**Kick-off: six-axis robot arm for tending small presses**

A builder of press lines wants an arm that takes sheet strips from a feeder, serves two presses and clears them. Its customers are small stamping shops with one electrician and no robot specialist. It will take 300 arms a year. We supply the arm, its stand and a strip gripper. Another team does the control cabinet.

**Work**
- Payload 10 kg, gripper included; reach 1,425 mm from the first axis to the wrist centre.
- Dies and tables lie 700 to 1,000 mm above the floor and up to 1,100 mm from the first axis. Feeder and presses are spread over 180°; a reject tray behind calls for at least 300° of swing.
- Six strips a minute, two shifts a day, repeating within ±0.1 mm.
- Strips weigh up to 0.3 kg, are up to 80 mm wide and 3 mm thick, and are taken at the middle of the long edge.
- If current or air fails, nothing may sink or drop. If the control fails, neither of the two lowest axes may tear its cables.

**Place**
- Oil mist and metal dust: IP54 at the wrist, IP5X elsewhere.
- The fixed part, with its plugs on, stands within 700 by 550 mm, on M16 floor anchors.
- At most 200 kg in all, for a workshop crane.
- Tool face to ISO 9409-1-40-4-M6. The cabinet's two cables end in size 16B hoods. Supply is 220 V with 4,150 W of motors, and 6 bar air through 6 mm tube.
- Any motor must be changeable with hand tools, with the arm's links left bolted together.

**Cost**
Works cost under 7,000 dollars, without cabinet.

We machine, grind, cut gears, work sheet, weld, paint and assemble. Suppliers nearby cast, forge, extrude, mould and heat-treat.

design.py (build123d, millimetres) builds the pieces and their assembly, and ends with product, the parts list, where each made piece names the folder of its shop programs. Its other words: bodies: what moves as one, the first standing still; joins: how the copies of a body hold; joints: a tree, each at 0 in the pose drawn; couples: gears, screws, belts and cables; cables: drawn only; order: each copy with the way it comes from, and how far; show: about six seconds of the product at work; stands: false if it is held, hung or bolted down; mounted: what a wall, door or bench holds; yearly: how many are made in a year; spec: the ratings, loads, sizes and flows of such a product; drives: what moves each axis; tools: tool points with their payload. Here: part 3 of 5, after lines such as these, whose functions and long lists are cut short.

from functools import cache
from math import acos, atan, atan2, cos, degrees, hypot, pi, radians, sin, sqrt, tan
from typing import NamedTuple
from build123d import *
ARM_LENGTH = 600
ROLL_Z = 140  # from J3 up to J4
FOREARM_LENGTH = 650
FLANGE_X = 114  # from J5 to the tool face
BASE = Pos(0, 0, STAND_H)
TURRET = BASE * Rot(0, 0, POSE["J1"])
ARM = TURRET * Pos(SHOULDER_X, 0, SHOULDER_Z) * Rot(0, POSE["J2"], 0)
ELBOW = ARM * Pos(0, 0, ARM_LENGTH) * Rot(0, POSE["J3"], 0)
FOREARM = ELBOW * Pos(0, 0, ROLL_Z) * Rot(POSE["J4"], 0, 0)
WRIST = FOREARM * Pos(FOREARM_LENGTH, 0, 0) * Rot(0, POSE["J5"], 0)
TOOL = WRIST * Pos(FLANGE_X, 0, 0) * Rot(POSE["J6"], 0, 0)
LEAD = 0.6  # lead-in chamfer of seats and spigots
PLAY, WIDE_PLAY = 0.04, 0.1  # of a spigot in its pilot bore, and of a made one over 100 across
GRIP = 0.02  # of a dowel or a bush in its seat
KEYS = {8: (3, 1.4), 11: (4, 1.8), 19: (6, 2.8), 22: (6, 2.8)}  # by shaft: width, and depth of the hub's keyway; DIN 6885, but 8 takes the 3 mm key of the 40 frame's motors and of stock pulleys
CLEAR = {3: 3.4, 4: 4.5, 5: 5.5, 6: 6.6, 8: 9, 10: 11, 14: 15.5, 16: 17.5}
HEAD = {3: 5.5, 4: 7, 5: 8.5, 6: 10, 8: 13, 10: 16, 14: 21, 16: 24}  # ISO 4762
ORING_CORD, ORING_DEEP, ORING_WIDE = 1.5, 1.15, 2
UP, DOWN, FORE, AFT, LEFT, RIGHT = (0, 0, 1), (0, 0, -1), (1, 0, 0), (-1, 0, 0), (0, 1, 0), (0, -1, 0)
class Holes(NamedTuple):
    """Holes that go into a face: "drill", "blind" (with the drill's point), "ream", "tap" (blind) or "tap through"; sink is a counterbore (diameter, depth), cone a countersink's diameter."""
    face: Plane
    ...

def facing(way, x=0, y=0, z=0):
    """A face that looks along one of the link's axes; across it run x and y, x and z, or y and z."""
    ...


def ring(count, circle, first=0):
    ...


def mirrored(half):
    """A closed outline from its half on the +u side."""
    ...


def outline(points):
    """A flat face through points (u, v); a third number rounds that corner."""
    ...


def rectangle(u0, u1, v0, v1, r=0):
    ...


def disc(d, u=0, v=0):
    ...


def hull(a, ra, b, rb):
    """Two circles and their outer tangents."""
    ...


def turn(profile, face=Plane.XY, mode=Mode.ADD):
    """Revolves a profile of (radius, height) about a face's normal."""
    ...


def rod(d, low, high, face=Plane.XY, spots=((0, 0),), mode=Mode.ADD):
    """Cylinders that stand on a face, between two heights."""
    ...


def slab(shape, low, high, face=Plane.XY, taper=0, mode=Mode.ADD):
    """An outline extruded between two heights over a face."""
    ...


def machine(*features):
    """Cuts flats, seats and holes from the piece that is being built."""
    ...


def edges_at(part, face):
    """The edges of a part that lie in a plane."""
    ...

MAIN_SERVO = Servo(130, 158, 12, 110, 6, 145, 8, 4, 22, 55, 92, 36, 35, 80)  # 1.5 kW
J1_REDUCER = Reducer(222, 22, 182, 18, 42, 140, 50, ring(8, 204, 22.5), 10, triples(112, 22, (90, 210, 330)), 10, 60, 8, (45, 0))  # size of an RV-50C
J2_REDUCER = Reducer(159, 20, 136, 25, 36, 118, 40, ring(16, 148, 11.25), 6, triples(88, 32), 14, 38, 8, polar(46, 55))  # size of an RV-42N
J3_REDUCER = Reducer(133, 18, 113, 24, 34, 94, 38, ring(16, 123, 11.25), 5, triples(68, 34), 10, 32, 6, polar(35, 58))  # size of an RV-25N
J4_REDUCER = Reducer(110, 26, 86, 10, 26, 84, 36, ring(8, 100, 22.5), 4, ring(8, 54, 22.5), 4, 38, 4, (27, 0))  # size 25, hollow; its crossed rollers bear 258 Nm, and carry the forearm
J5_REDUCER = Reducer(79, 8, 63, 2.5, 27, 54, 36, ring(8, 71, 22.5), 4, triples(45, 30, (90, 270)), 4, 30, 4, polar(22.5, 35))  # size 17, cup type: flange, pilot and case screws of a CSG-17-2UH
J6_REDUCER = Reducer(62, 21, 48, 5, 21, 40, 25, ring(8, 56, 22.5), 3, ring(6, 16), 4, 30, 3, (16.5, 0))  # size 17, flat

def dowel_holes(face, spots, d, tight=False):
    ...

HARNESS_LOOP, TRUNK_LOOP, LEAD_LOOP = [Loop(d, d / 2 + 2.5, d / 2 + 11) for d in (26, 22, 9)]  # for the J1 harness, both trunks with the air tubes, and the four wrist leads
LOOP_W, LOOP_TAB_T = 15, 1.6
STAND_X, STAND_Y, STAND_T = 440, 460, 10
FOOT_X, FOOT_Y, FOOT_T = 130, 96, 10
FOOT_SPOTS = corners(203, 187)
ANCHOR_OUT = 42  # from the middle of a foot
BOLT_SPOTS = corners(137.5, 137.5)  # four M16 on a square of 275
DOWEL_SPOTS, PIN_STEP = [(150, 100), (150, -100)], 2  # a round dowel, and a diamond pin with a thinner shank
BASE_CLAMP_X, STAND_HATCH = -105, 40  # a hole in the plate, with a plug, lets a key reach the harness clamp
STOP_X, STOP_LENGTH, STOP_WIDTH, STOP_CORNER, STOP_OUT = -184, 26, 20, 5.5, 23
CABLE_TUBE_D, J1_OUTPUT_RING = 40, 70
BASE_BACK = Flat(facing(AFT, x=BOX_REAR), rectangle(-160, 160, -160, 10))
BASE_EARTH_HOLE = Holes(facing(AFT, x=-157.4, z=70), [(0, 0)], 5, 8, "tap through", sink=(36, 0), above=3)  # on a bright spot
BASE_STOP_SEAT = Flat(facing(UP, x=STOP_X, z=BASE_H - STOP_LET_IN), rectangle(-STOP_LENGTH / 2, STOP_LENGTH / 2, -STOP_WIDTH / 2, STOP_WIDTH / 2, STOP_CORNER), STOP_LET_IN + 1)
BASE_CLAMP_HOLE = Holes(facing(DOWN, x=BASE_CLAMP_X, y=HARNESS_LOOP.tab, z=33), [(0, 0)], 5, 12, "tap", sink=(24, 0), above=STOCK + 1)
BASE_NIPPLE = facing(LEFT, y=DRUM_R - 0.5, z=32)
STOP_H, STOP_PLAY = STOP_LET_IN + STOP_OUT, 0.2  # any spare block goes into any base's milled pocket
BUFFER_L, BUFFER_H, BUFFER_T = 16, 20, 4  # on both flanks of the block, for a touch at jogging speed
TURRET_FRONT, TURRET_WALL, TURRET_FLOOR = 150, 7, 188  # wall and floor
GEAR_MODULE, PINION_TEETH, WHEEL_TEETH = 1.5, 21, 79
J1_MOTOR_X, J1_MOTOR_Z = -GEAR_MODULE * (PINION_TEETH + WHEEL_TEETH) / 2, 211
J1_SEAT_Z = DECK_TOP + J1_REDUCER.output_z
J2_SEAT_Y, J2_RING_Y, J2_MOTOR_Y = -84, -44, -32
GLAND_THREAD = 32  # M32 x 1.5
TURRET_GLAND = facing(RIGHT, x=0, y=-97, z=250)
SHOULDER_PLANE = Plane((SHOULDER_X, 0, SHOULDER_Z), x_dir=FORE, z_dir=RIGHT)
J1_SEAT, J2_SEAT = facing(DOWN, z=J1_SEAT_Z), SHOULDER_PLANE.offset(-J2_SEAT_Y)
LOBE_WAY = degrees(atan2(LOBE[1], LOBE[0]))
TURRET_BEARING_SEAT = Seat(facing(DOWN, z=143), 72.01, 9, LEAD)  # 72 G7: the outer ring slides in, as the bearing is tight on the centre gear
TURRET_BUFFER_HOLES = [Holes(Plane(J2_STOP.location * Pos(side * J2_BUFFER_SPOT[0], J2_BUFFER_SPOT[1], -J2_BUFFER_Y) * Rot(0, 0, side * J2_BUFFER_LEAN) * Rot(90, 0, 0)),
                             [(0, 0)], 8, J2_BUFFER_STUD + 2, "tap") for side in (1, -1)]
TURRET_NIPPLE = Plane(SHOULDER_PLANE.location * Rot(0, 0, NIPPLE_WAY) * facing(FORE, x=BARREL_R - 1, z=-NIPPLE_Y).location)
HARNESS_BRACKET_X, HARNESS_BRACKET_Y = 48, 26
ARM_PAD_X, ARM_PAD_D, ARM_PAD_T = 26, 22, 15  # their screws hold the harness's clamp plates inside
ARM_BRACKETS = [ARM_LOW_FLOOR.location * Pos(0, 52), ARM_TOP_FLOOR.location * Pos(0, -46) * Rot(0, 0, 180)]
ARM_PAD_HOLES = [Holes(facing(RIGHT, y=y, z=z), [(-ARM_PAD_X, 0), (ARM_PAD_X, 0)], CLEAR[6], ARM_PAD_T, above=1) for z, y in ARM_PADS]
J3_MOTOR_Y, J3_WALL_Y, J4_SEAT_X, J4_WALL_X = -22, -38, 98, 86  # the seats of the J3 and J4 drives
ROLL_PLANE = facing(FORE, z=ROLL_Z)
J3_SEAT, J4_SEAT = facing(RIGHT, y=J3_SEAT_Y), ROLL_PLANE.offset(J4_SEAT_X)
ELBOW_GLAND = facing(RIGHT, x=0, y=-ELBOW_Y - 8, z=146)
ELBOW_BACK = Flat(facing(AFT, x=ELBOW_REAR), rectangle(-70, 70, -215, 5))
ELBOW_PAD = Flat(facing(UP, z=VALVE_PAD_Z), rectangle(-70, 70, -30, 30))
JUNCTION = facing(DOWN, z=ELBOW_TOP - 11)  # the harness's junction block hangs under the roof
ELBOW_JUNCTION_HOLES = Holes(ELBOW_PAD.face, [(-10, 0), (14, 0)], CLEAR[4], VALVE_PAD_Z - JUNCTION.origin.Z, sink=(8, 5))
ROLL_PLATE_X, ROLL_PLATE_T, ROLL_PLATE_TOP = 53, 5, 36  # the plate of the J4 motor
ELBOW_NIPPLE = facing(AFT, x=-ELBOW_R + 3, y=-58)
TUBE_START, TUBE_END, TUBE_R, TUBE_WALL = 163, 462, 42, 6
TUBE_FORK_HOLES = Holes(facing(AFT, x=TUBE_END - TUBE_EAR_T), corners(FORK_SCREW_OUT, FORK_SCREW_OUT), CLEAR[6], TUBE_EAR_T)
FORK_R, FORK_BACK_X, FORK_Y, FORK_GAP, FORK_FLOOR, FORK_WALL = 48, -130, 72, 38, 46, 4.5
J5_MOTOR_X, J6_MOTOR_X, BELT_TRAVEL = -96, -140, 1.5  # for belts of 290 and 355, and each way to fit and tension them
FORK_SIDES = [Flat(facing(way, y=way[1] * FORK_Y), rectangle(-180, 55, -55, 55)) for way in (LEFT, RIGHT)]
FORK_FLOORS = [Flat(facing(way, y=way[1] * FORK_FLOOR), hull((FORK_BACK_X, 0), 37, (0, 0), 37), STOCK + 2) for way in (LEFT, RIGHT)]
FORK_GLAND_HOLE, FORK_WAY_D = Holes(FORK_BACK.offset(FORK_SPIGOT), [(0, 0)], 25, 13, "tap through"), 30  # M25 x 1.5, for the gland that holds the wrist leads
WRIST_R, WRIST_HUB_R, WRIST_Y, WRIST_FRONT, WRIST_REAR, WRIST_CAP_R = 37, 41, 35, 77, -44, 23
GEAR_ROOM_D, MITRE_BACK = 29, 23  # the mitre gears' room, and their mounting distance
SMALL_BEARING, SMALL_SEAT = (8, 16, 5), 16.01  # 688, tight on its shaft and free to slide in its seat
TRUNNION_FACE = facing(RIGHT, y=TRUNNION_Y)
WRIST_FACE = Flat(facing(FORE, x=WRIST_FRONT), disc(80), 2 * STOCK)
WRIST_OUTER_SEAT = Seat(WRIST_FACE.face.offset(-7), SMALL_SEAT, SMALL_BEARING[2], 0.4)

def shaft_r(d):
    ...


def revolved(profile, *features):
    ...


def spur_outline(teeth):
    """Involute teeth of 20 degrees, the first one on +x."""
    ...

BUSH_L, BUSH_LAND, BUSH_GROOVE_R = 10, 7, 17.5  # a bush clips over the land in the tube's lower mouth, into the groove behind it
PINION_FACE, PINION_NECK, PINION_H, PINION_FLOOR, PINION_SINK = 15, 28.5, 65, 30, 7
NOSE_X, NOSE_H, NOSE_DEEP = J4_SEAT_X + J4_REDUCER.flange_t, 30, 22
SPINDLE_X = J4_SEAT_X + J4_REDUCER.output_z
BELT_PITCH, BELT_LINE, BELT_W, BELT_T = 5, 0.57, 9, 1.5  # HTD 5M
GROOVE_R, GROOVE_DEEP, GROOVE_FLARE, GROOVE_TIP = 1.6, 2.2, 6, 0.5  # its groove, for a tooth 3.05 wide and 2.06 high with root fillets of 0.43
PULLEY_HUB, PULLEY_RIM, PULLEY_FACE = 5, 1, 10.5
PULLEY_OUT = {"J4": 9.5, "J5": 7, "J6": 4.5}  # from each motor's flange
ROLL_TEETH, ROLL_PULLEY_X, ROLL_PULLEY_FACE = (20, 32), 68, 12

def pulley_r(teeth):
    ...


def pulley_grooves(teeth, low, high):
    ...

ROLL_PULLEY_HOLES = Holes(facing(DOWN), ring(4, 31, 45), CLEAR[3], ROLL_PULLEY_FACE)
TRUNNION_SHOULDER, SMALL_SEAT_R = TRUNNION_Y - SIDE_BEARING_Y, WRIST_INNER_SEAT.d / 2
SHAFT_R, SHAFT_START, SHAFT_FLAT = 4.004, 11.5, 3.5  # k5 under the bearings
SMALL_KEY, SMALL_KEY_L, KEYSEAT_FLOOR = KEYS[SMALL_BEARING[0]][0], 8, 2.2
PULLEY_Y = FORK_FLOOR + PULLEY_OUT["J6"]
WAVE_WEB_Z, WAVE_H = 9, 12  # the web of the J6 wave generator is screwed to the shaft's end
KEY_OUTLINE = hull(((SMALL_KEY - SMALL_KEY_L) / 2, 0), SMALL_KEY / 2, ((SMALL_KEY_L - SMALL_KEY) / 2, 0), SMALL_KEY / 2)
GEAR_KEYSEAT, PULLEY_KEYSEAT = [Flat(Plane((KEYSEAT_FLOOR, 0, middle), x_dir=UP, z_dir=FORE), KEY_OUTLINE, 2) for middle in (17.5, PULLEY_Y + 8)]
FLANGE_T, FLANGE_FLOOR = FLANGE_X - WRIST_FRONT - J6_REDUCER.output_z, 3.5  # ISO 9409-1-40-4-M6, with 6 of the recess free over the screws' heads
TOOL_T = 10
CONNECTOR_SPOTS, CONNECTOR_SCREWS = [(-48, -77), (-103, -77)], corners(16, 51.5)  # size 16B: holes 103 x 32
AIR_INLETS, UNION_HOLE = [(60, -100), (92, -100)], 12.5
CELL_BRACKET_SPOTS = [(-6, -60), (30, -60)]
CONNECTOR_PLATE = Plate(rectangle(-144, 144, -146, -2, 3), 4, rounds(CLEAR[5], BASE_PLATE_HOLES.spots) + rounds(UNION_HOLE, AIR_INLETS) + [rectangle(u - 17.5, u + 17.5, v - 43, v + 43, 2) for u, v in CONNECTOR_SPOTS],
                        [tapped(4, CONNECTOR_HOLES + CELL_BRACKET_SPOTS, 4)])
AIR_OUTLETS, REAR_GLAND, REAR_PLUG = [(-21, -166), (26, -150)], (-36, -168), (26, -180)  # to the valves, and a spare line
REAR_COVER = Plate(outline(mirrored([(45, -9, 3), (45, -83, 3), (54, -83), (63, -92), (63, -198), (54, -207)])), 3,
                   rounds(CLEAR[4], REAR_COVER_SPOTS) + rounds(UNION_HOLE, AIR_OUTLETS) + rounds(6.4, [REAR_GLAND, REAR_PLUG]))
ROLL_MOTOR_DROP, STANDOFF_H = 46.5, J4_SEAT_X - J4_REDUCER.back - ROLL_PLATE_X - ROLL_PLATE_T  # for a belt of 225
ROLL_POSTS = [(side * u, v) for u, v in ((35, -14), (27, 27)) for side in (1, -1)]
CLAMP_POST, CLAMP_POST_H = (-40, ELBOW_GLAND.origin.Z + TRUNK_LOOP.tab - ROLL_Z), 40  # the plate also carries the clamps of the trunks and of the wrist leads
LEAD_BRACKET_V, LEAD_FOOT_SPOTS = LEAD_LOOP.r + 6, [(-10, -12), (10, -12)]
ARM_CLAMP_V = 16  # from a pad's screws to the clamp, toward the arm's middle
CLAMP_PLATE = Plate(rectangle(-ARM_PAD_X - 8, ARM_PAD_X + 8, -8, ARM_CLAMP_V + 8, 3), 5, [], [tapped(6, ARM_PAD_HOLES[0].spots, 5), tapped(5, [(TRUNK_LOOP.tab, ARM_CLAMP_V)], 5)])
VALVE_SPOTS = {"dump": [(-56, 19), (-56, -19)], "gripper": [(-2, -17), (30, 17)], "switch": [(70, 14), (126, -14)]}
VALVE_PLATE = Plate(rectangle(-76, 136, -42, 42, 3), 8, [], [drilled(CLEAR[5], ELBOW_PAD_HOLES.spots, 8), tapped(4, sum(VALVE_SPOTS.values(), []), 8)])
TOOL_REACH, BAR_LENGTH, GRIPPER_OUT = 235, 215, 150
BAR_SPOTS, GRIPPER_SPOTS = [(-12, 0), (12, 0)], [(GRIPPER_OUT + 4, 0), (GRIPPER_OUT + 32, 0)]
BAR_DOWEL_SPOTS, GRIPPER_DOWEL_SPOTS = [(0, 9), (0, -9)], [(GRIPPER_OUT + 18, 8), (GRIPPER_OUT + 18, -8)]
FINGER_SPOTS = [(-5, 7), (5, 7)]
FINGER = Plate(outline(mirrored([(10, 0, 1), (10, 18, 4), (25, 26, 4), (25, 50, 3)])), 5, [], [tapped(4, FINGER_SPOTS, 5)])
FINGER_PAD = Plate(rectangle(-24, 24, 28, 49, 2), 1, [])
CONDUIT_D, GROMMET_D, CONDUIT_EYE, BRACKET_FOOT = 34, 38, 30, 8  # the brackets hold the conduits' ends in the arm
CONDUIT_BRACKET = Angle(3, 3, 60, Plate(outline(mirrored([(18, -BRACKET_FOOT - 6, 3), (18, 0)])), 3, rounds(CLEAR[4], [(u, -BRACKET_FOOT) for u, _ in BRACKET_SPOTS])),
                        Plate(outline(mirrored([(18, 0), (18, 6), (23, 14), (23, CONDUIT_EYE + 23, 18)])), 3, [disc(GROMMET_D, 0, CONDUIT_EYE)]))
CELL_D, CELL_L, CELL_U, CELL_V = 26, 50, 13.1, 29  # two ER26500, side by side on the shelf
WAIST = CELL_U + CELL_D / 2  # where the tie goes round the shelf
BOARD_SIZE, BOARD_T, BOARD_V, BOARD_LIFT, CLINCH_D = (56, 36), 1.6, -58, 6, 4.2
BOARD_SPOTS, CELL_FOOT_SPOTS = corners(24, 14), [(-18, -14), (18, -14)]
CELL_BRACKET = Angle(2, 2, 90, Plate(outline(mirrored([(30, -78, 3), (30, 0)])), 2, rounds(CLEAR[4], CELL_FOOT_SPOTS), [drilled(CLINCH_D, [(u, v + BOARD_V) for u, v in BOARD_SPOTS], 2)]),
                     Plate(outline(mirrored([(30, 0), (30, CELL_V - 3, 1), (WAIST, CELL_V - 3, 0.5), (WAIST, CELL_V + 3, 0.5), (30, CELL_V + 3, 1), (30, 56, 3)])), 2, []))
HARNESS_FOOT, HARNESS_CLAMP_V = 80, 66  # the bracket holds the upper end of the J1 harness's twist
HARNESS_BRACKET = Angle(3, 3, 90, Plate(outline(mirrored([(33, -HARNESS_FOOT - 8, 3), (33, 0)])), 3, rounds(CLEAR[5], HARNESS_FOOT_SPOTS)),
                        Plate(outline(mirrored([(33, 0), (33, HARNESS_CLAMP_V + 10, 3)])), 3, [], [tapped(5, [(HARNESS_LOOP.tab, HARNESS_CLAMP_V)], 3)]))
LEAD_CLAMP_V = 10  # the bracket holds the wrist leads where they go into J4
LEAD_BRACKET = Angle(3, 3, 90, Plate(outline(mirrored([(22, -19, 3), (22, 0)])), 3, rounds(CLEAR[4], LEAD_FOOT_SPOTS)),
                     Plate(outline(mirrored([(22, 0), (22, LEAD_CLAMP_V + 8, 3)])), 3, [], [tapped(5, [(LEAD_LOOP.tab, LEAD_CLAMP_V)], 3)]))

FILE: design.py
def make_battery_board():
    """Joins the two cells through fuses and diodes and feeds the six encoders."""
    with BuildPart() as p:
        with BuildSketch():
            Rectangle(*BOARD_SIZE)
            with Locations(*BOARD_SPOTS):
                Circle(1.6, mode=Mode.SUBTRACT)
        extrude(amount=BOARD_T)
    return p.part


# ---------------------------------------------------------------- bought: motors and reducers
# No plug goes into a socket of another kind: of any two small ones each is the wider in some direction, and the large ones are thin collars round a core.
# Their latches are left out
PLUG_DEEP, COLLAR_WALL = 7, 1.5
COLLARS = {"main power": 16, "power trunk": 20, "signal trunk": 12}
PLUG_BODY = {"power": (12, 14, 6.5), "signal": (11, 12, 6.5), "main power": (26, 30, 22)}  # width, length, height


def servo_section(m, size):
    """A square whose corners leave room for the key at the flange's screws."""
    flat = min(m.circle / 2 - HEAD[m.screw] / 2 - 1, size * 0.56)
    return (rectangle(-size / 2, size / 2, -size / 2, size / 2) & Rot(0, 0, 45) * rectangle(-flat, flat, -flat, flat)).faces()[0]


def sockets(m):
    """Where the plugs of power and brake, and of the encoder, go in."""
    return [Plane((size / 2, 0, z), x_dir=RIGHT, z_dir=FORE) for size, z in ((m.square, -m.stator - m.brake / 2), (m.cap, -m.stator - m.brake - m.encoder / 2))]


def plug_kinds(m):
    return ["main power" if m is MAIN_SERVO else "power", "signal"]


def flatted(d, flat):
    return (disc(d) & rectangle(-d, d, -d, d / 2 - flat)).faces()[0]


def keyed_pin(kind):
    if kind in COLLARS:
        return flatted(COLLARS[kind], 2).cut(flatted(COLLARS[kind] - 2 * COLLAR_WALL, 2)).faces()[0]
    return {"power": outline([(-4.5, -2), (4.5, -2), (4.5, 0.5), (3, 2), (-4.5, 2)]), "signal": flatted(7, 1), "valve": outline([(-3.5, -3), (3.5, -3), (0, 5)])}[kind]


@cache
def make_plug(kind):
    width, length, height = PLUG_BODY[kind]
    with BuildPart() as p:
        slab(rectangle(-width / 2, width / 2, -length / 2, length / 2, height / 4), 0, height)
        slab(keyed_pin(kind), 0.3 - PLUG_DEEP, 0)
    return p.part


@cache
def make_servo_stator(m):
    half, pilot = m.square / 2, shaft_r(m.pilot)
    with BuildPart() as p:
        slab((rectangle(-half, half, -half, half) & disc(m.corner)).faces()[0], -m.ear, 0)
        slab(servo_section(m, m.square), -m.stator, -m.ear)
        turn([(0, 0), (pilot, 0), (pilot, m.spigot - 0.4), (pilot - 0.4, m.spigot), (0, m.spigot)])
        rod(m.shaft + 0.06, -m.stator, m.spigot, mode=Mode.SUBTRACT)
        rod(m.square / 2 + 1, -m.stator, -m.ear - 2, mode=Mode.SUBTRACT)
        rod(CLEAR[m.screw], -m.ear, 0, spots=ring(m.screws, m.circle, 45), mode=Mode.SUBTRACT)
    return p.part


@cache
def make_servo_brake(m):
    with BuildPart() as p:
        slab(servo_section(m, m.square), -m.stator - m.brake, -m.stator)
        rod(m.shaft + 0.06, -m.stator - m.brake, -m.stator, mode=Mode.SUBTRACT)
        slab(keyed_pin(plug_kinds(m)[0]), -PLUG_DEEP, 0, sockets(m)[0], mode=Mode.SUBTRACT)
    return p.part


@cache
def make_servo_encoder(m):
    face = -m.stator - m.brake
    with BuildPart() as p:
        slab(servo_section(m, m.cap), face - m.encoder, face)
        chamfer(edges_at(p, Plane.XY.offset(face - m.encoder)), 5)
        rod(m.shaft + 1, face - m.encoder / 2 - 1, face, mode=Mode.SUBTRACT)
        slab(keyed_pin(plug_kinds(m)[1]), -PLUG_DEEP, 0, sockets(m)[1], mode=Mode.SUBTRACT)
    return p.part


@cache
def make_servo_rotor(m):
    r, magnets, tail, tip = m.shaft / 2 - 0.01, m.square / 4, -m.stator - m.brake - m.encoder / 2, m.shaft_length
    with BuildPart() as p:
        turn([(0, tail), (r, tail), (r, 0.2 - m.stator), (magnets, 0.2 - m.stator), (magnets, -m.ear - 2.2), (r, -m.ear - 2.2), (r, tip - 0.5), (r - 0.5, tip), (0, tip)])
        if m.shaft > 12:  # with a thread in the end
            shaft_key(m.shaft, 10, tip - 4)
            rod(6, tip - 16, tip, mode=Mode.SUBTRACT)
        else:
            shaft_key(m.shaft, tip - 16, tip - 2)
    return p.part


def shaft_key(shaft, low, high):
    """The key that comes with a bought shaft, on +x."""
    width, out = KEYS[shaft]
    slab(rectangle(0, shaft / 2 + out - 0.2, -shaft_r(width), shaft_r(width)), low, high)


def keyway(bore, low, high):
    width, out = KEYS[bore]
    slab(rectangle(0, bore / 2 + out, -width / 2, width / 2), low, high, mode=Mode.SUBTRACT)


def output_threads(r):
    return Holes(facing(UP, z=r.output_z), r.output_spots, r.output_screw, 2.2 * r.output_screw if r.output_screw > 3 else 8)


@cache
def make_reducer_case(r):
    """The ring with the pins or teeth, and the outer races of the main bearing."""
    with BuildPart() as p:
        rod(r.flange - PLAY, 0, r.flange_t)
        if r.back:
            turn([(0, -r.back), (shaft_r(r.pilot) - LEAD, -r.back), (shaft_r(r.pilot), LEAD - r.back), (shaft_r(r.pilot), 0), (0, 0)])
        if r.front > r.flange_t:
            turn([(0, r.flange_t), (shaft_r(r.pilot), r.flange_t), (shaft_r(r.pilot), r.front - LEAD), (shaft_r(r.pilot) - LEAD, r.front), (0, r.front)])
        rod(CLEAR[r.case_screw], 0, r.flange_t, spots=r.case_spots, mode=Mode.SUBTRACT)
        start, race = carrier_start(r), r.front - 6
        rod(r.output + 0.06, start - 0.1, r.front, mode=Mode.SUBTRACT)
        rod(r.output + 2.2, race - 0.1, race + 3.1, mode=Mode.SUBTRACT)
        if start > -r.back:
            rod({J4_REDUCER: r.bore, J5_REDUCER: 8}.get(r, 16) + 0.06, -r.back, start, mode=Mode.SUBTRACT)
        if r is J4_REDUCER:
            machine(POST_THREADS)
    return p.part


def carrier_start(r):
    """A cycloidal reducer's carrier runs right through it; a strain-wave reducer has a back wall."""
    return -r.back if r in (J1_REDUCER, J2_REDUCER, J3_REDUCER) else {J4_REDUCER: 2, J5_REDUCER: 8}.get(r, 0)


@cache
def make_reducer_output(r):
    start, race, out = carrier_start(r), r.front - 6, shaft_r(r.output)
    with BuildPart() as p:
        turn([(0, start), (out, start), (out, race), (out + 1, race), (out + 1, race + 3), (out, race + 3), (out, r.output_z - 0.4), (out - 0.4, r.output_z), (0, r.output_z)])
        room = {J4_REDUCER: 30.2, J5_REDUCER: 24.2, J6_REDUCER: WAVE_H + 0.2}.get(r, r.output_z)
        rod(r.bore + 0.06, start, room, mode=Mode.SUBTRACT)
        if r is J4_REDUCER:
            rod(46.2, 9.9, 16.1, mode=Mode.SUBTRACT)
            rod(24, room, r.output_z, mode=Mode.SUBTRACT)
            rod(40, r.output_z - 3.5, r.output_z, mode=Mode.SUBTRACT)
        if r is J6_REDUCER:
            rod(8, room, r.output_z, mode=Mode.SUBTRACT)
        if r is J1_REDUCER:
            ledge = J1_SEAT_Z - WHEEL_END + WHEEL_END_PLAY
            turn([(25, ledge), (r.bore / 2 + 1, ledge), (r.bore / 2 + 1, ledge + 4), (25, ledge + 4)])
        machine(output_threads(r), dowel_holes(facing(UP, z=r.output_z), [r.dowel_spot], r.dowel, True))
    return p.part


POST_THREADS = Holes(facing(DOWN, z=-J4_REDUCER.back), [(u, -v) for u, v in ROLL_POSTS], 4, 9)
WAVE_TUBE_END = ROLL_PULLEY_X + ROLL_PULLEY_FACE - J4_SEAT_X
WAVE_TUBE_THREADS = Holes(facing(DOWN, z=WAVE_TUBE_END), ROLL_PULLEY_HOLES.spots, 3, 10)
WHEEL_Z, WHEEL_FACE, WHEEL_BEARING = 128, 13, (55, 72, 9)  # 6811
WHEEL_END, WHEEL_END_PLAY, WHEEL_RACEWAY = 96, 0.5, 1
INPUT_SCREW_GRIP = 22


def make_centre_gear():
    top = WHEEL_Z + WHEEL_FACE
    with BuildPart() as p:
        slab(spur_outline(WHEEL_TEETH), WHEEL_Z, top)
        turn([(0, WHEEL_END), (29.97, WHEEL_END), (29.97, top + 2), (27.5, top + 2), (27.5, top + 10.5), (27, top + 11), (0, top + 11)])
        rod(44, WHEEL_END, top + 11, mode=Mode.SUBTRACT)
    return p.part


def make_input_gear(m, sleeve, length):
    """z = 0 is the motor's flange."""
    start, tip = m.spigot + 1, m.shaft_length
    with BuildPart() as p:
        turn([(m.shaft / 2, start), (sleeve / 2 - 1, start), (sleeve / 2, start + 1), (sleeve / 2, tip + 6), (10, tip + 10), (10, length), (5.5, length), (5.5, tip + INPUT_SCREW_GRIP), (3.3, tip + INPUT_SCREW_GRIP), (3.3, tip), (m.shaft / 2, tip)])
        keyway(m.shaft, start, tip - 2)
    return p.part


def make_j4_wave_generator():
    return revolved([(12, WAVE_TUBE_END), (shaft_r(38) - 0.4, WAVE_TUBE_END), (shaft_r(38), WAVE_TUBE_END + 0.4), (shaft_r(38), 10), (23, 10), (23, 16), (shaft_r(38), 16), (shaft_r(38), 30), (12, 30)], WAVE_TUBE_THREADS)


def make_j5_wave_generator():
    with BuildPart() as p:
        turn([(0, -15.5), (3.5, -15.5), (3.99, -15), (3.99, 8.1), (14.98, 8.1), (14.98, 24), (0, 24)])
        shaft_key(8, -14, -4)
    return p.part


def make_j6_wave_generator():
    with BuildPart() as p:
        rod(29.96, 0.1, WAVE_H)
        slab((disc(8.02) & rectangle(-5, SHAFT_FLAT + 0.02, -5, 5)).faces()[0], 0, WAVE_WEB_Z, mode=Mode.SUBTRACT)
        rod(CLEAR[3], WAVE_WEB_Z, WAVE_H, mode=Mode.SUBTRACT)
    return p.part


# ---------------------------------------------------------------- bought: belts, gears, bearings, seals
TEETH_Z = PULLEY_HUB + PULLEY_RIM  # where a pulley's teeth begin


def pulley_thread(teeth, bore, hub=True):
    """For the set screw that keeps a keyed pulley in its place: in the hub, or in the floor of a groove."""
    r, z = (10 if teeth < 20 else 13, PULLEY_HUB / 2) if hub else (pulley_r(teeth) - GROOVE_DEEP, TEETH_Z + PULLEY_FACE / 2)
    return Holes(facing(LEFT, y=r, z=z), [(0, 0)], 3, r - bore / 2 + 1, above=GROOVE_DEEP)


@cache
def make_pulley(teeth, bore, flanges=True, hub=True):
    """The motors' pulleys guide the belts; the driven ones have no flanges, so that a belt slides on."""
    r, thread, end = pulley_r(teeth), pulley_thread(teeth, bore, hub), TEETH_Z + PULLEY_FACE
    with BuildPart() as p:
        rod(2 * r, TEETH_Z, end)
        pulley_grooves(teeth, TEETH_Z, end)
        if hub:
            rod(bore + 3.5, -0.5, 0)
            rod(2 * thread.face.origin.Y, 0, TEETH_Z)
        if flanges:
            rod(2 * r + 4, PULLEY_HUB, TEETH_Z)
            rod(2 * r + 4, end, end + PULLEY_RIM)
        rod(bore, -1, 20, mode=Mode.SUBTRACT)
        keyway(bore, -1, 20)
        machine(thread)
    return p.part


def make_shaft_key():
    with BuildPart() as p:
        slab(KEY_OUTLINE, 0, SMALL_KEY)
    return p.part


def make_belt(teeth, centres):
    """The driven pulley is at the origin, the motor's on -x."""
    small, large = [pulley_r(n) for n in teeth]
    with BuildPart() as p:
        slab(hull((0, 0), large + BELT_T, (-centres, 0), small + BELT_T), -BELT_W / 2, BELT_W / 2)
        slab(hull((0, 0), large, (-centres, 0), small), -BELT_W / 2, BELT_W / 2, mode=Mode.SUBTRACT)
    return p.part


MITRE_MODULE, MITRE_TEETH, MITRE_FACE, MITRE_SCREW_Z = 1.25, 20, 5.5, 19


@cache
def make_mitre_gear():
    """Straight teeth; the cones' tip is the origin, and a gap lies on +x."""
    cone = MITRE_MODULE * MITRE_TEETH / 2 * sqrt(2)
    inner, tip, root = 1 - MITRE_FACE / cone, MITRE_MODULE, -1.25 * MITRE_MODULE
    on_back = lambda h, f=1: (f * (cone + h) / sqrt(2), f * (cone - h) / sqrt(2))
    flank = [(0.52, root), (0.66, -0.9), (1.04, 0), (1.72, tip), (2.0, tip + 0.4)]  # half the gap's width, by height
    gaps = [Wire.make_polygon([(on_back(h, f)[0], f * w, on_back(h, f)[1]) for w, h in mirrored(flank)]) for f in (inner - 0.03, 1.03)]
    gap = Solid.make_loft(gaps, ruled=True)
    with BuildPart() as p:
        turn([(4, on_back(root - 0.5, inner)[1]), on_back(root - 0.5, inner), on_back(tip, inner), on_back(tip), on_back(root - 0.6), (on_back(root - 0.6)[0], MITRE_BACK), (4, MITRE_BACK)])
        add([Rot(0, 0, 360 * k / MITRE_TEETH) * gap for k in range(MITRE_TEETH)], mode=Mode.SUBTRACT)
        keyway(SMALL_BEARING[0], 0, MITRE_BACK)
        rod(4, 0, 20, facing(LEFT, z=MITRE_SCREW_Z), mode=Mode.SUBTRACT)
    return p.part


def raceway(r, width, deep):
    """The groove in which the balls run; it is drawn where nothing else keeps an outer ring in its seat"""
    return [(r, width / 3), (r - deep, width / 2), (r, 2 * width / 3)] if deep else []


@cache
def make_inner_ring(size, deep=0):
    bore, outside, width = size
    land = bore / 2 + (outside - bore) * 0.16
    return revolved([(bore / 2, 0), (land, 0), *raceway(land, width, deep), (land, width), (bore / 2, width)])


@cache
def make_outer_ring(size, deep=0):
    """With its balls and shields."""
    bore, outside, width = size
    balls, race = bore / 2 + (outside - bore) * 0.16 + 0.04, outside / 2 - (outside - bore) * 0.16
    return revolved([(balls, 0.3), (race, 0.3), (race, 0), (outside / 2, 0), (outside / 2, width), (race, width), (race, width - 0.3), (balls, width - 0.3), *raceway(balls, width, deep)[::-1]])


@cache
def make_oil_seal(size):
    bore, outside, width = size
    lip, case = bore / 2, outside / 2
    return revolved([(lip + 1, 0), (case, 0), (case, width), (case - 1.5, width), (case - 1.5, 2), (lip + 3, 2), (lip + 3, width - 1), (lip + 1, width - 1), (lip - 0.1, width - 2.5), (lip + 1, width - 4)])


@cache
def make_o_ring(bore):
    with BuildPart() as p:
        Torus(bore / 2 + ORING_CORD / 2, ORING_CORD / 2)
    return p.part


# ---------------------------------------------------------------- bought: fasteners
KEY_SIZE = {3: 2.5, 4: 3, 5: 4, 6: 5, 8: 6, 10: 8, 14: 12, 16: 14}


def hexagon(across):
    return outline(ring(6, across / cos(radians(30))))


@cache
def make_screw(kind, d, length):
    r, head = d / 2, HEAD[d] / 2
    shank = [(r, 0), (r, 0.4 - length), (r - 0.4, -length), (0, -length)]
    with BuildPart() as p:
        if kind == "ISO4762":
            top, key = d, KEY_SIZE[d]
            turn([(0, top), (head - d / 12, top), (head, top * 0.9), (head, 0), *shank])
        elif kind == "ISO7380":
            top, key = 0.55 * d, KEY_SIZE[d] - 0.5
            turn([(0, top), (0.4 * d, top), (0.78 * d, top * 0.6), (0.95 * d, top * 0.15), (0.95 * d, 0), *shank])
        else:
            top, key = 0, d / 2
            turn([(0, 0), *shank])
        slab(hexagon(key), top - (0.3 if kind == "ISO7380" else 0.55) * d, top, mode=Mode.SUBTRACT)
    return p.part


NUT_H, WASHER_T, ANCHOR_H = 14.8, 3, 54


@cache
def make_nut():
    with BuildPart() as p:
        slab(hexagon(24), 0, NUT_H)
        turn([(8, 0), (12, 0), (14, 1.5), (14, NUT_H - 1.5), (12, NUT_H), (8, NUT_H)], mode=Mode.INTERSECT)
    return p.part


def make_washer():
    return revolved([(8.5, 0), (15, 0), (15, WASHER_T), (8.5, WASHER_T)])


def make_anchor():
    """As far as it stands out of the floor."""
    return revolved([(0, 0), (8, 0), (8, ANCHOR_H - 1.5), (6.5, ANCHOR_H), (0, ANCHOR_H)])


def make_dowel(d, length):
    return revolved([(0, 0), (d * 0.4, 0), (d / 2, d / 10), (d / 2, length - d / 10), (d * 0.4, length), (0, length)])


def make_diamond_pin(d, length, step=PIN_STEP):
    """Its whole head bears along x only, on two narrow lands, so that it takes up the error in the holes' distance."""
    shank, head = d - step, shaft_r(d)
    with BuildPart() as p:
        turn([(0, 0), (shank * 0.4, 0), (shank / 2, shank / 10), (shank / 2, length / 2), (head, length / 2), (head, length - d / 10), (d * 0.4, length), (0, length)])
        for side in (1, -1):
            slab(outline([(u * d, side * v * d) for u, v in mirrored([(0.1, 0.4), (0.5, 0.09), (0.5, 0.6)])]), length / 2, length, mode=Mode.SUBTRACT)
    return p.part


STANDOFF_STUD = 6


def standoff_thread(d, height):
    return Holes(facing(UP, z=height), [(0, 0)], d, 10)


@cache
def make_standoff(d, height):
    with BuildPart() as p:
        slab(hexagon(d + 3), 0, height)
        rod(d, -STANDOFF_STUD, 0)
        machine(standoff_thread(d, height))
    return p.part


def make_board_standoff():
    return revolved([(1.5, 0), (CLINCH_D / 2, 0), (CLINCH_D / 2, CELL_BRACKET.t + BOARD_LIFT), (1.5, CELL_BRACKET.t + BOARD_LIFT)])


def make_e_clip():
    with BuildPart() as p:
        slab(disc(12), 0, 0.7)
        slab(disc(6), 0, 0.7, mode=Mode.SUBTRACT)
        slab(rectangle(0, 7, -2.63, 2.63), 0, 0.7, mode=Mode.SUBTRACT)
    return p.part


# ---------------------------------------------------------------- bought: connectors, cells, air parts, gripper
# Contacts, coils, spools and pistons are left out, and the levers are drawn shut
HOUSING_FOOT, HOUSING_H, HOOD_H, HOOD_W, HOOD_L = 5, 29, 62, 43, 93
INSERT_DEEP = 12


def make_connector_housing():
    with BuildPart() as p:
        slab(rectangle(-HOOD_W / 2, HOOD_W / 2, -56.5, 56.5, 4), 0, HOUSING_FOOT)
        slab(rectangle(-HOOD_W / 2, HOOD_W / 2, -HOOD_L / 2, HOOD_L / 2, 5), HOUSING_FOOT, HOUSING_H)
        slab(rectangle(-17, 17, -42, 42, 2), -INSERT_DEEP, HOUSING_H + 8)  # the contact insert
        rod(CLEAR[4], 0, HOUSING_FOOT, spots=CONNECTOR_SCREWS, mode=Mode.SUBTRACT)
    return p.part


def make_connector_hood():
    with BuildPart() as p:
        slab(outline(mirrored([(HOOD_L / 2, 0), (HOOD_L / 2, 22, 6), (35, HOOD_H, 2)])), -HOOD_W / 2, HOOD_W / 2, Plane.YZ)
        chamfer(p.edges().filter_by(lambda e: abs(e.center().X) > HOOD_W / 2 - 0.1 and e.center().Z > 0.1), 1.2)
        rod(6, -HOOD_W / 2 - 3.5, HOOD_W / 2 + 3.5, Plane.YZ, [(-33, 8), (33, 8)])  # pins for the levers
        slab(rectangle(-17.1, 17.1, -42.1, 42.1, 2), 0, 8.2, mode=Mode.SUBTRACT)
    return p.part


def make_connector_lever():
    arm = hull((33, 16), 6, (33, HOUSING_H + 8), 7.5)
    with BuildPart() as p:
        for side in (1, -1):
            cheek = Plane.YZ.offset(side * (HOOD_W / 2 + 1) - 1)
            slab(arm, 0, 2, cheek)
            slab(rectangle(33, 49.5, 24, 30), 0, 2, cheek)
        slab(rectangle(HOOD_L / 2 + 0.2, 47.9, 24, 30), -HOOD_W / 2 - 2, HOOD_W / 2 + 2, Plane.YZ)
        slab(outline([(HOOD_L / 2 + 0.2, 24), (51, 24), (57, 42, 1), (53, 43, 1), (HOOD_L / 2 + 0.2, 30)]), -11, 11, Plane.YZ)
        rod(6, -30, 30, Plane.YZ, [(33, HOUSING_H + 8)], Mode.SUBTRACT)
    return p.part


LEAD_D, CONNECTOR_GLAND_H = 15, 22


def make_connector_gland():
    with BuildPart() as p:
        slab(hexagon(26), 0, 5)
        slab(hexagon(24), 8, 16)
        turn([(0, 0), (11, 0), (11, CONNECTOR_GLAND_H, 4), (0, CONNECTOR_GLAND_H)])
        rod(LEAD_D, CONNECTOR_GLAND_H - 6, CONNECTOR_GLAND_H, mode=Mode.SUBTRACT)
    return p.part


GLAND_H, GLAND_CUP = 28, 16


def make_conduit_gland():
    with BuildPart() as p:
        slab(hexagon(40), 0, 6)
        turn([(0, -12), (GLAND_THREAD / 2, -12), (GLAND_THREAD / 2, 0), (19.5, 0), (19.5, GLAND_H, 1), (0, GLAND_H)])
        rod(27, -12, GLAND_H, mode=Mode.SUBTRACT)
        rod(CONDUIT_D + 0.4, GLAND_H - GLAND_CUP, GLAND_H, mode=Mode.SUBTRACT)
        for a in (45, 135):  # slits, so that the hose clamp squeezes the conduit
            slab(Rot(0, 0, a) * rectangle(-21, 21, -1, 1), GLAND_H - GLAND_CUP + 1, GLAND_H, mode=Mode.SUBTRACT)
    return p.part


def make_hose_clamp():
    with BuildPart() as p:
        turn([(19.5, 0), (20.3, 0), (20.3, 9), (19.5, 9)])
        rod(8, -9, 9, facing(FORE, y=24, z=4.5))
    return p.part


def make_grommet():
    """With a neck for the hose clamp."""
    r, seat, t = CONDUIT_D / 2 + 0.1, GROMMET_D / 2, CONDUIT_BRACKET.t
    return revolved([(r, -2), (seat + 2, -2), (seat + 2, 0), (seat, 0), (seat, t), (seat + 2, t), (seat + 2, t + 2), (19.5, t + 2), (19.5, t + 13), (r, t + 13)])


def make_bush(outside, inside, length):
    """Lines a bore, and lets the leads slide and twist in it."""
    return revolved([(inside / 2 + 1, 0), (outside / 2 - 0.5, 0), (outside / 2 + GRIP, 1), (outside / 2 + GRIP, length), (inside / 2 + 1, length), (inside / 2, length - 1), (inside / 2, 1)])


def make_stand_plug():
    """Closes the hole in the stand's plate from below; z = 0 is the plate's underside."""
    r = STAND_HATCH / 2
    return revolved([(0, -2), (r + 3, -2), (r + 3, 0), (r + GRIP, 0), (r + GRIP, STAND_T - 2), (r - 1, STAND_T - 1), (r - 3, STAND_T - 1), (r - 3, 1), (0, 1)])


BUSH_R, BUSH_BARB_R, BUSH_CATCH, BUSH_SLIT = 16.9, BUSH_GROOVE_R - 0.1, BUSH_LAND + 0.2, 3
TUBE_BUSH = [(17, -1), (19, -1), (19, 0), (17.5, 0), (BUSH_R, 0.6), (BUSH_R, BUSH_CATCH), (BUSH_BARB_R, BUSH_CATCH), (BUSH_BARB_R, BUSH_CATCH + 0.5),
             (16.6, BUSH_L), (16, BUSH_L), (15, BUSH_L - 1), (15, 2)]


def make_tube_bush():
    """Keeps the harness off the cable tube's lower edge. Its slit closes as it is pushed in, and collar and barb then hold it both ways."""
    with BuildPart() as p:
        turn(TUBE_BUSH)
        slab(rectangle(0, CABLE_TUBE_D / 2, -BUSH_SLIT / 2, BUSH_SLIT / 2), -1, BUSH_L, mode=Mode.SUBTRACT)
    return p.part


@cache
def make_loop_clamp(loop):
    """Its tab lies on z = 0 under its screw, and the harness runs along y."""
    with BuildPart() as p:
        rod(2 * loop.r, -LOOP_W / 2, LOOP_W / 2, Plane.XZ, [(-loop.tab, loop.r)])
        slab(rectangle(-loop.tab, LOOP_W / 2, -LOOP_W / 2, LOOP_W / 2), 0, LOOP_TAB_T)
        rod(loop.d, -LOOP_W, LOOP_W, Plane.XZ, [(-loop.tab, loop.r)], Mode.SUBTRACT)
        rod(CLEAR[5], 0, LOOP_TAB_T, mode=Mode.SUBTRACT)
    return p.part


FORK_GLAND_H, FORK_GLAND_STUD, LEAD_LANE = 27, 10, 3
WRIST_LEADS = {"power": (4, 1), "signal": (3.5, -1)}  # diameter, and whether they run over or under the axis


def make_fork_gland():
    """The plugs pass its body; the slit insert is then laid round the four leads, and the cap squeezes it."""
    with BuildPart() as p:
        slab(hexagon(30), 0, 5)
        slab(hexagon(30), 11, 22)
        turn([(0, -FORK_GLAND_STUD), (FORK_GLAND_HOLE.d / 2, -FORK_GLAND_STUD), (FORK_GLAND_HOLE.d / 2, FORK_GLAND_H, 4), (0, FORK_GLAND_H)])
        rod(20, -FORK_GLAND_STUD, 10, mode=Mode.SUBTRACT)
        for d, level in WRIST_LEADS.values():
            rod(d, 0, FORK_GLAND_H, spots=[(side * LEAD_LANE, -level * LEAD_LANE) for side in (1, -1)], mode=Mode.SUBTRACT)
    return p.part

def make_cell():
    return revolved([(0, -CELL_L / 2), (CELL_D / 2, -CELL_L / 2, 1), (CELL_D / 2, CELL_L / 2, 1), (0, CELL_L / 2)])


def make_cell_tie():
    """Round both cells and the shelf, seen along the cells."""
    r, t = CELL_D / 2, CELL_BRACKET.t

    def loop(w):
        with BuildSketch() as s:
            add(hull((-CELL_U, t + r), r + w, (CELL_U, t + r), r + w))
            add(rectangle(-WAIST - w, WAIST + w, -w, t + r))
        return s.face()

    inside, outside = loop(0), loop(1)
    with BuildPart() as p:
        slab(outside, -2.3, 2.3, Plane.XZ)
        slab(inside, -2.3, 2.3, Plane.XZ, mode=Mode.SUBTRACT)
    return p.part


TIE_X, AIR_D, FINE_AIR_D = 415, 6, 4


def make_forearm_tie():
    """Drawn tight over the tube and both air tubes."""
    def loop(w):
        return hull((0, 0), TUBE_R + w, (0, TUBE_R + 0.5), 5 + w)

    with BuildPart() as p:
        slab(loop(1.1), -2.3, 2.3)
        slab(loop(0), -2.3, 2.3, mode=Mode.SUBTRACT)
    return p.part


UNION_H, UNION_THREAD, UNION_SOCKET, UNION_NUT_H, PLUG_STUD, SMALL_NUT_H = 14, 12, 12, 4, 9, 5.2


@cache
def make_air_union():
    """A tube is pushed into each end."""
    collar = [(5.7, UNION_H - 3), (4.5, UNION_H - 3), (4.5, UNION_H - 1.5), (5.5, UNION_H - 1.5), (5.5, UNION_H)]
    with BuildPart() as p:
        slab(hexagon(14), 0, 5)
        turn([(0, -UNION_H), (5, -UNION_H), (5, -UNION_THREAD), (6, -UNION_THREAD), (6, 0), (5.7, 0), *collar, (0, UNION_H)])
        rod(AIR_D - 2, -UNION_H, UNION_H, mode=Mode.SUBTRACT)
        for way in (UP, DOWN):
            rod(AIR_D, UNION_H - UNION_SOCKET, UNION_H, facing(way), mode=Mode.SUBTRACT)
    return p.part


@cache
def make_lock_nut(d, across, height):
    with BuildPart() as p:
        slab(hexagon(across), 0, height)
        rod(d, 0, height, mode=Mode.SUBTRACT)
    return p.part


def make_lead_gland():
    with BuildPart() as p:
        slab(hexagon(9), 0, 3)
        slab(hexagon(9), 5, 11)
        turn([(0, -PLUG_STUD), (3, -PLUG_STUD), (3, 0), (4.2, 0), (4.2, 14, 2), (0, 14)])
        rod(3, -PLUG_STUD, 14, mode=Mode.SUBTRACT)
    return p.part


def make_blind_plug():
    return revolved([(0, -PLUG_STUD), (3, -PLUG_STUD), (3, 0), (8, 0), (8, 3, 1.5), (0, 3)])


LUG_T, LUG_L, LUG_D = 1, 16, 5


def make_earth_lug():
    """The lead comes from -x."""
    with BuildPart() as p:
        slab(hull((0, 0), 5, (-8, 0), 2), 0, LUG_T)
        rod(LUG_D, 7, LUG_L, facing(AFT, z=LUG_D / 2))
        rod(5.3, 0, LUG_T, mode=Mode.SUBTRACT)
    return p.part


@cache
def make_grease_nipple():
    with BuildPart() as p:
        slab(hexagon(9), 0, 4)
        turn([(0, -6), (3, -6), (3, 4), (2.2, 6), (2.2, 8), (3.3, 9.5, 1.5), (2, 12), (0, 12)])
    return p.part


FITTING_H, FITTING_STUD = 13, 6


@cache
def make_grease_fitting():
    with BuildPart() as p:
        slab(hexagon(9), 0, FITTING_H)
        rod(6, -FITTING_STUD, 0)
        rod(2.5, -FITTING_STUD, FITTING_H, mode=Mode.SUBTRACT)
        rod(FINE_AIR_D, 3, FITTING_H, mode=Mode.SUBTRACT)
    return p.part


# The leads' sockets are in the block's underside, 220 V in one row and low voltage in the other, where a finger reaches them from the elbow's back.
# The trunks' sockets face the gland. Their plugs are round and in line: the larger passes the glands' 27 alone, and the smaller beside its trunk
JUNCTION_H, POWER_ROW, SIGNAL_ROW, TRUNK_Y, TRUNK_Z = 19, -34, -50, 44, 160
JUNCTION_UNDER = JUNCTION.origin.Z - JUNCTION_H
JUNCTION_SOCKETS = {
    **{kind: [facing(DOWN, row, y, JUNCTION_UNDER) for y in (-12, 2, 16, 42)] for kind, row in (("power", POWER_ROW), ("signal", SIGNAL_ROW))},
    "valve": [facing(DOWN, SIGNAL_ROW, 29, JUNCTION_UNDER)], "power trunk": [facing(RIGHT, 10, TRUNK_Y, TRUNK_Z)], "signal trunk": [facing(RIGHT, -12, TRUNK_Y, TRUNK_Z)],
}
ROUND_PLUGS = {"power": (11, 12), "signal": (11, 12), "valve": (11, 12), "power trunk": (24, 28), "signal trunk": (14, 28)}  # diameter and length
JUNCTION_THREADS = Holes(facing(UP, z=JUNCTION.origin.Z), ELBOW_JUNCTION_HOLES.spots, 4, 9)


def make_junction():
    """In the elbow's frame."""
    with BuildPart() as p:
        slab(rectangle(-58, 24, -20, TRUNK_Y + 10, 3), JUNCTION_UNDER, JUNCTION.origin.Z - 1)
        slab(rectangle(-22, 24, TRUNK_Y, TRUNK_Y + 10, 3), TRUNK_Z - 14, JUNCTION_UNDER)
        slab(rectangle(-17, 23, -9, 9, 3), JUNCTION.origin.Z - 1, JUNCTION.origin.Z)
        for kind, faces in JUNCTION_SOCKETS.items():
            for face in faces:
                slab(keyed_pin(kind), -PLUG_DEEP, 0, face, mode=Mode.SUBTRACT)
        machine(JUNCTION_THREADS)
    return p.part


@cache
def make_junction_plug(kind):
    d, length = ROUND_PLUGS[kind]
    with BuildPart() as p:
        rod(d, 0, length)
        slab(keyed_pin(kind), 0.3 - PLUG_DEEP, 0)
    return p.part


VALVE_FOOT = 6


def valve_foot(name, shape):
    slab(shape, 0, VALVE_FOOT)
    rod(CLEAR[4], 0, VALVE_FOOT, spots=VALVE_SPOTS[name], mode=Mode.SUBTRACT)


def make_dump_valve():
    with BuildPart() as p:
        valve_foot("dump", rectangle(-72, -40, -24, 24, 2))
        slab(rectangle(-72, -40, -14, 14, 2), VALVE_FOOT, 30)
    return p.part


def make_dump_coil():
    with BuildPart() as p:
        slab(rectangle(-70, -42, -12, 12, 3), 30, 58)
        slab(rectangle(-68, -44, -34, -12, 3), 33, 57)
        rod(14, 58, 68, spots=[(-56, 0)])
        rod(11, 57, 76, spots=[(-56, -24)])
    return p.part


def make_gripper_valve():
    with BuildPart() as p:
        valve_foot("gripper", rectangle(-8, 36, -22, 22, 2))
        slab(rectangle(-12, 40, -10, 10, 2), VALVE_FOOT, 22)
        rod(11, 22, 29, spots=[(4, 0), (22, 0)])
        machine(SUPPLY_PORT)
    return p.part


SUPPLY_PORT, CHECK_VALVE_L = Holes(facing(FORE, x=40, z=16), [(0, 0)], 5, 6), 18


def make_check_valve():
    """Keeps the gripper's air when the supply is dumped."""
    with BuildPart() as p:
        slab(hexagon(9), 0, 5)
        turn([(0, -4), (2.5, -4), (2.5, 0), (4.4, 0), (4.4, CHECK_VALVE_L), (0, CHECK_VALVE_L)])
    return p.part


def make_pressure_switch():
    with BuildPart() as p:
        valve_foot("switch", rectangle(64, 132, -20, 20, 2))
        slab(rectangle(75, 121, -20, 20, 3), VALVE_FOOT, 30)
        slab(rectangle(81, 115, -13, 13, 3), 30, 40)
        slab(rectangle(78, 118, -17, 17, 3), 40, 70)
        slab(rectangle(84, 112, 46, 64, 2), 16, 18, Plane.XZ, mode=Mode.SUBTRACT)
    return p.part


GRIPPER_W, GRIPPER_T, GRIPPER_L, JAW_STROKE, JAW_L, JAW_LUG, FINGER_ROOT = 40, 26, 52, 4, 13, 6, 1.5
GRIPPER_THREADS = Holes(facing(AFT, x=-GRIPPER_W / 2), [(0, 12), (0, 40)], 6, 9)
GRIPPER_DOWELS = dowel_holes(GRIPPER_THREADS.face, [(v, 26) for _, v in GRIPPER_DOWEL_SPOTS], 4)


def make_gripper_body():
    """z points to the fingers, and the jaws slide along x."""
    end = JAW_L + JAW_STROKE
    with BuildPart() as p:
        slab(rectangle(-GRIPPER_W / 2, GRIPPER_W / 2, -GRIPPER_T / 2, GRIPPER_T / 2, 2), -GRIPPER_L, 0)
        slab(rectangle(-end, end, -5.05, 5.05), -4, 0, mode=Mode.SUBTRACT)
        slab(rectangle(-end, end, -8.05, 8.05), -7.05, -2.95, mode=Mode.SUBTRACT)
        machine(GRIPPER_THREADS, GRIPPER_DOWELS)
    return p.part


def make_gripper_jaw():
    with BuildPart() as p:
        slab(rectangle(0.5, JAW_L, -8, 8), -7, -3)
        slab(rectangle(0.5, JAW_L, -5, 5), -3, 1)
        slab(rectangle(FINGER_PAD.t + FINGER.t, FINGER_PAD.t + FINGER.t + JAW_LUG, -10, 10), 1, 15)
        rod(CLEAR[4], 0, 20, facing(FORE, z=FINGER_ROOT), FINGER_SPOTS, Mode.SUBTRACT)
    return p.part


# ---------------------------------------------------------------- where everything sits
def on(frame, face, over=0, turned=0):
    return frame * face.location * Pos(0, 0, over) * Rot(0, 0, turned)


def spread(place, spots):
    return [place * Pos(*spot) for spot in spots]


def heads(frame, holes, over=0):
    """The seats of the screws in a hole pattern."""
    return spread(on(frame, holes.face, over - holes.sink[1]), holes.spots)


FORK = FOREARM * Pos(FOREARM_LENGTH, 0, 0)
ARM_TOP = ARM * Pos(0, 0, ARM_LENGTH)
FEET_AT = [Pos(x, y) * Rot(0, 0, 0 if x > 0 else 180) for x, y in FOOT_SPOTS]
ANCHORS_AT = [foot * Pos(ANCHOR_OUT, 0) for foot in FEET_AT]
UNDER_STAND = spread(on(BASE, facing(DOWN), STAND_T), BOLT_SPOTS)
BOLT_WASHERS_AT = UNDER_STAND + [place * Pos(0, 0, FOOT_T) for place in ANCHORS_AT]

J1_MOTOR_AT = on(TURRET, facing(DOWN, x=J1_MOTOR_X, z=J1_MOTOR_Z))
ADAPTER_AT = on(TURRET, SHOULDER_PLANE, -J2_MOTOR_Y)
J2_MOTOR_AT = ADAPTER_AT * Rot(0, 0, LOBE_WAY)
J3_MOTOR_AT = on(ELBOW, facing(RIGHT, y=J3_MOTOR_Y), turned=90)
ROLL_PLATE_AT = on(ELBOW, ROLL_PLANE, ROLL_PLATE_X)
J4_MOTOR_AT = ROLL_PLATE_AT * Pos(0, -ROLL_MOTOR_DROP) * Rot(0, 0, 90)
FLOORS_AT = [on(FORK, floor.face) for floor in FORK_FLOORS]
TUBE_FORK_AT = on(FOREARM, TUBE_FORK_HOLES.face)
WRIST_PLATES_AT = [floor * Pos(x, 0) for floor, x in zip(FLOORS_AT, (J5_MOTOR_X, J6_MOTOR_X))]
J5_MOTOR_AT, J6_MOTOR_AT = WRIST_PLATES_AT[0] * Rot(0, 0, 225), WRIST_PLATES_AT[1] * Rot(0, 0, 90)
MAIN_MOTORS, WRIST_MOTORS = [J1_MOTOR_AT, J2_MOTOR_AT], [J5_MOTOR_AT, J6_MOTOR_AT]

J5_SEAT = facing(RIGHT, y=FORK_FLOOR + J5_REDUCER.flange_t)
CASE_AT = {"J1": on(TURRET, J1_SEAT), "J2": on(TURRET, J2_SEAT), "J3": on(ELBOW, J3_SEAT), "J4": on(ELBOW, J4_SEAT), "J5": on(FORK, J5_SEAT), "J6": on(WRIST, WRIST_FACE.face)}
OUTPUT_AT = {"J1": on(BASE, J1_SEAT), "J2": on(ARM, facing(RIGHT, y=J2_SEAT_Y)), "J3": on(ARM_TOP, J3_SEAT), "J4": on(FOREARM, facing(FORE), J4_SEAT_X),
             "J5": on(WRIST, J5_SEAT), "J6": on(TOOL, facing(FORE), WRIST_FRONT - FLANGE_X)}

PINION_AT = TURRET * Pos(J1_MOTOR_X, 0, J1_MOTOR_Z - MAIN_SERVO.shaft_length - PINION_FLOOR)
WHEEL_BEARING_AT = TURRET * Pos(0, 0, TURRET_BEARING_SEAT.face.origin.Z)
NOSE_AT, SPINDLE_AT = on(ELBOW, ROLL_PLANE, NOSE_X), on(FOREARM, facing(FORE), SPINDLE_X)
ROLL_PULLEY_AT, J4_PULLEY_AT = on(ELBOW, ROLL_PLANE, ROLL_PULLEY_X), J4_MOTOR_AT * Pos(0, 0, PULLEY_OUT["J4"])
BELT_MIDDLE = {joint: out + TEETH_Z + PULLEY_FACE / 2 for joint, out in PULLEY_OUT.items()}
TRUNNION_AT, CROSS_AT = on(WRIST, TRUNNION_FACE), on(WRIST, facing(RIGHT), turned=180)
TWIST_AT = on(WRIST, facing(FORE), turned=180 / MITRE_TEETH)
SIDE_BEARING_AT = TRUNNION_AT * Pos(0, 0, TRUNNION_SHOULDER)
SMALL_BEARINGS_AT = [CROSS_AT * Pos(0, 0, MITRE_BACK + 2), CROSS_AT * Pos(0, 0, PULLEY_Y - 0.5 - SMALL_BEARING[2]), TWIST_AT * Pos(0, 0, MITRE_BACK + 2), TWIST_AT * Pos(0, 0, WRIST_OUTER_SEAT.face.origin.X - SMALL_BEARING[2])]
SMALL_PULLEYS_AT = [J5_MOTOR_AT * Pos(0, 0, PULLEY_OUT["J5"]), J6_MOTOR_AT * Pos(0, 0, PULLEY_OUT["J6"])]
BEND_PULLEY_AT, CROSS_PULLEY_AT = FLOORS_AT[0] * Pos(0, 0, PULLEY_OUT["J5"]), CROSS_AT * Pos(0, 0, PULLEY_Y)
KEYS_AT = [on(CROSS_AT, GEAR_KEYSEAT.face), on(TWIST_AT, GEAR_KEYSEAT.face), on(CROSS_AT, PULLEY_KEYSEAT.face)]
SIDES_AT = [on(FORK, side.face) for side in FORK_SIDES]
FLANGE_AT, TOOL_ARM_AT = on(TOOL, facing(FORE), -FLANGE_T), on(TOOL, facing(FORE))
BAR_AT = TOOL_ARM_AT * Pos(0, TOOL_REACH, TOOL_T)
GRIPPER_AT = on(BAR_AT, Plane((GRIPPER_SPOTS[0][0] - GRIPPER_THREADS.spots[0][1], 0, TOOL_T + GRIPPER_W / 2), x_dir=UP, z_dir=AFT))
JAWS_AT = [GRIPPER_AT, GRIPPER_AT * Rot(0, 0, 180)]
PADS_AT = [on(jaw, facing(FORE, z=FINGER_ROOT)) for jaw in JAWS_AT]
FINGERS_AT = [pad * Pos(0, 0, FINGER_PAD.t) for pad in PADS_AT]

STOP_AT, CONNECTOR_PLATE_AT = on(BASE, BASE_STOP_SEAT.face), on(BASE, BASE_BACK.face)
PLATE_OUTSIDE = CONNECTOR_PLATE_AT * Pos(0, 0, CONNECTOR_PLATE.t)
CONNECTORS_AT = spread(PLATE_OUTSIDE, CONNECTOR_SPOTS)
CELL_BRACKET_AT = CONNECTOR_PLATE_AT * Pos(*CELL_BRACKET_SPOTS[0]) * Rot(0, 180, 0) * Pos(*-Vector(CELL_FOOT_SPOTS[1]))
SHELF_AT, BOARD_AT = CELL_BRACKET_AT * CELL_BRACKET.leg_place(), CELL_BRACKET_AT * Pos(0, BOARD_V, CELL_BRACKET.t + BOARD_LIFT)
CELLS_AT = [on(SHELF_AT, facing(LEFT, side * CELL_U, CELL_V, CELL_BRACKET.t + CELL_D / 2)) for side in (-1, 1)]
GLANDS_AT = [on(TURRET, TURRET_GLAND), on(ELBOW, ELBOW_GLAND)]
BRACKETS_AT = [ARM * place * Pos(0, BRACKET_FOOT) for place in ARM_BRACKETS]
EYES_AT = [place * CONDUIT_BRACKET.leg_place() * Pos(0, CONDUIT_EYE) for place in BRACKETS_AT]
REAR_OUTSIDE = on(ELBOW, ELBOW_BACK.face, REAR_COVER.t)
VALVES_AT = on(ELBOW, ELBOW_PAD.face, VALVE_PLATE.t)
UNIONS_AT = spread(PLATE_OUTSIDE, AIR_INLETS) + spread(REAR_OUTSIDE, AIR_OUTLETS)
UNION_NUTS_AT = [place * Rot(180, 0, 0) for place in spread(CONNECTOR_PLATE_AT, AIR_INLETS) + spread(on(ELBOW, ELBOW_BACK.face), AIR_OUTLETS)]
SMALL_NUTS_AT = [place * Rot(180, 0, 0) for place in spread(on(ELBOW, ELBOW_BACK.face), [REAR_GLAND, REAR_PLUG])]
CLAMPS_AT = [place * Pos(0, 0, GLAND_H - 11) for place in GLANDS_AT] + [place * Pos(0, 0, CONDUIT_BRACKET.t + 3) for place in EYES_AT]
LUG_AT = on(BASE, BASE_EARTH_HOLE.face)
BUFFERS_AT = [on(STOP_AT, facing(side, z=STOP_H - 1 - BUFFER_H / 2), (STOP_WIDTH - STOP_PLAY) / 2) for side in (LEFT, RIGHT)]
J2_BUFFERS_AT = [on(TURRET, holes.face) for holes in TURRET_BUFFER_HOLES]
HARNESS_BRACKET_AT = TURRET * Pos(HARNESS_BRACKET_X + HARNESS_FOOT, 0, TURRET_FLOOR) * Rot(0, 0, -90)
LOOP_CLAMPS_AT = [on(BASE, BASE_CLAMP_HOLE.face, turned=-90), HARNESS_BRACKET_AT * HARNESS_BRACKET.leg_place() * Pos(HARNESS_LOOP.tab, HARNESS_CLAMP_V, HARNESS_BRACKET.t)]
CLAMP_PLATES_AT = [on(ARM, holes.face, -ARM_PAD_T) * Rot(0, 180, turned) for holes, turned in zip(ARM_PAD_HOLES, (0, 180))]
CLAMP_POST_AT = ROLL_PLATE_AT * Pos(*CLAMP_POST) * Rot(0, 180, 90)
TRUNK_CLAMPS_AT = [place * Pos(TRUNK_LOOP.tab, ARM_CLAMP_V, CLAMP_PLATE.t) for place in CLAMP_PLATES_AT] + [CLAMP_POST_AT * Pos(0, 0, CLAMP_POST_H)]
LEAD_BRACKET_AT = on(ELBOW, facing(AFT, x=ROLL_PLATE_X, z=ROLL_Z + LEAD_BRACKET_V))
LEAD_CLAMP_AT = on(LEAD_BRACKET_AT * LEAD_BRACKET.leg_place(), facing(DOWN, LEAD_LOOP.tab, LEAD_CLAMP_V))
NIPPLES_AT = [on(ELBOW, ELBOW_NIPPLE), on(BASE, BASE_NIPPLE), on(TURRET, TURRET_NIPPLE)]
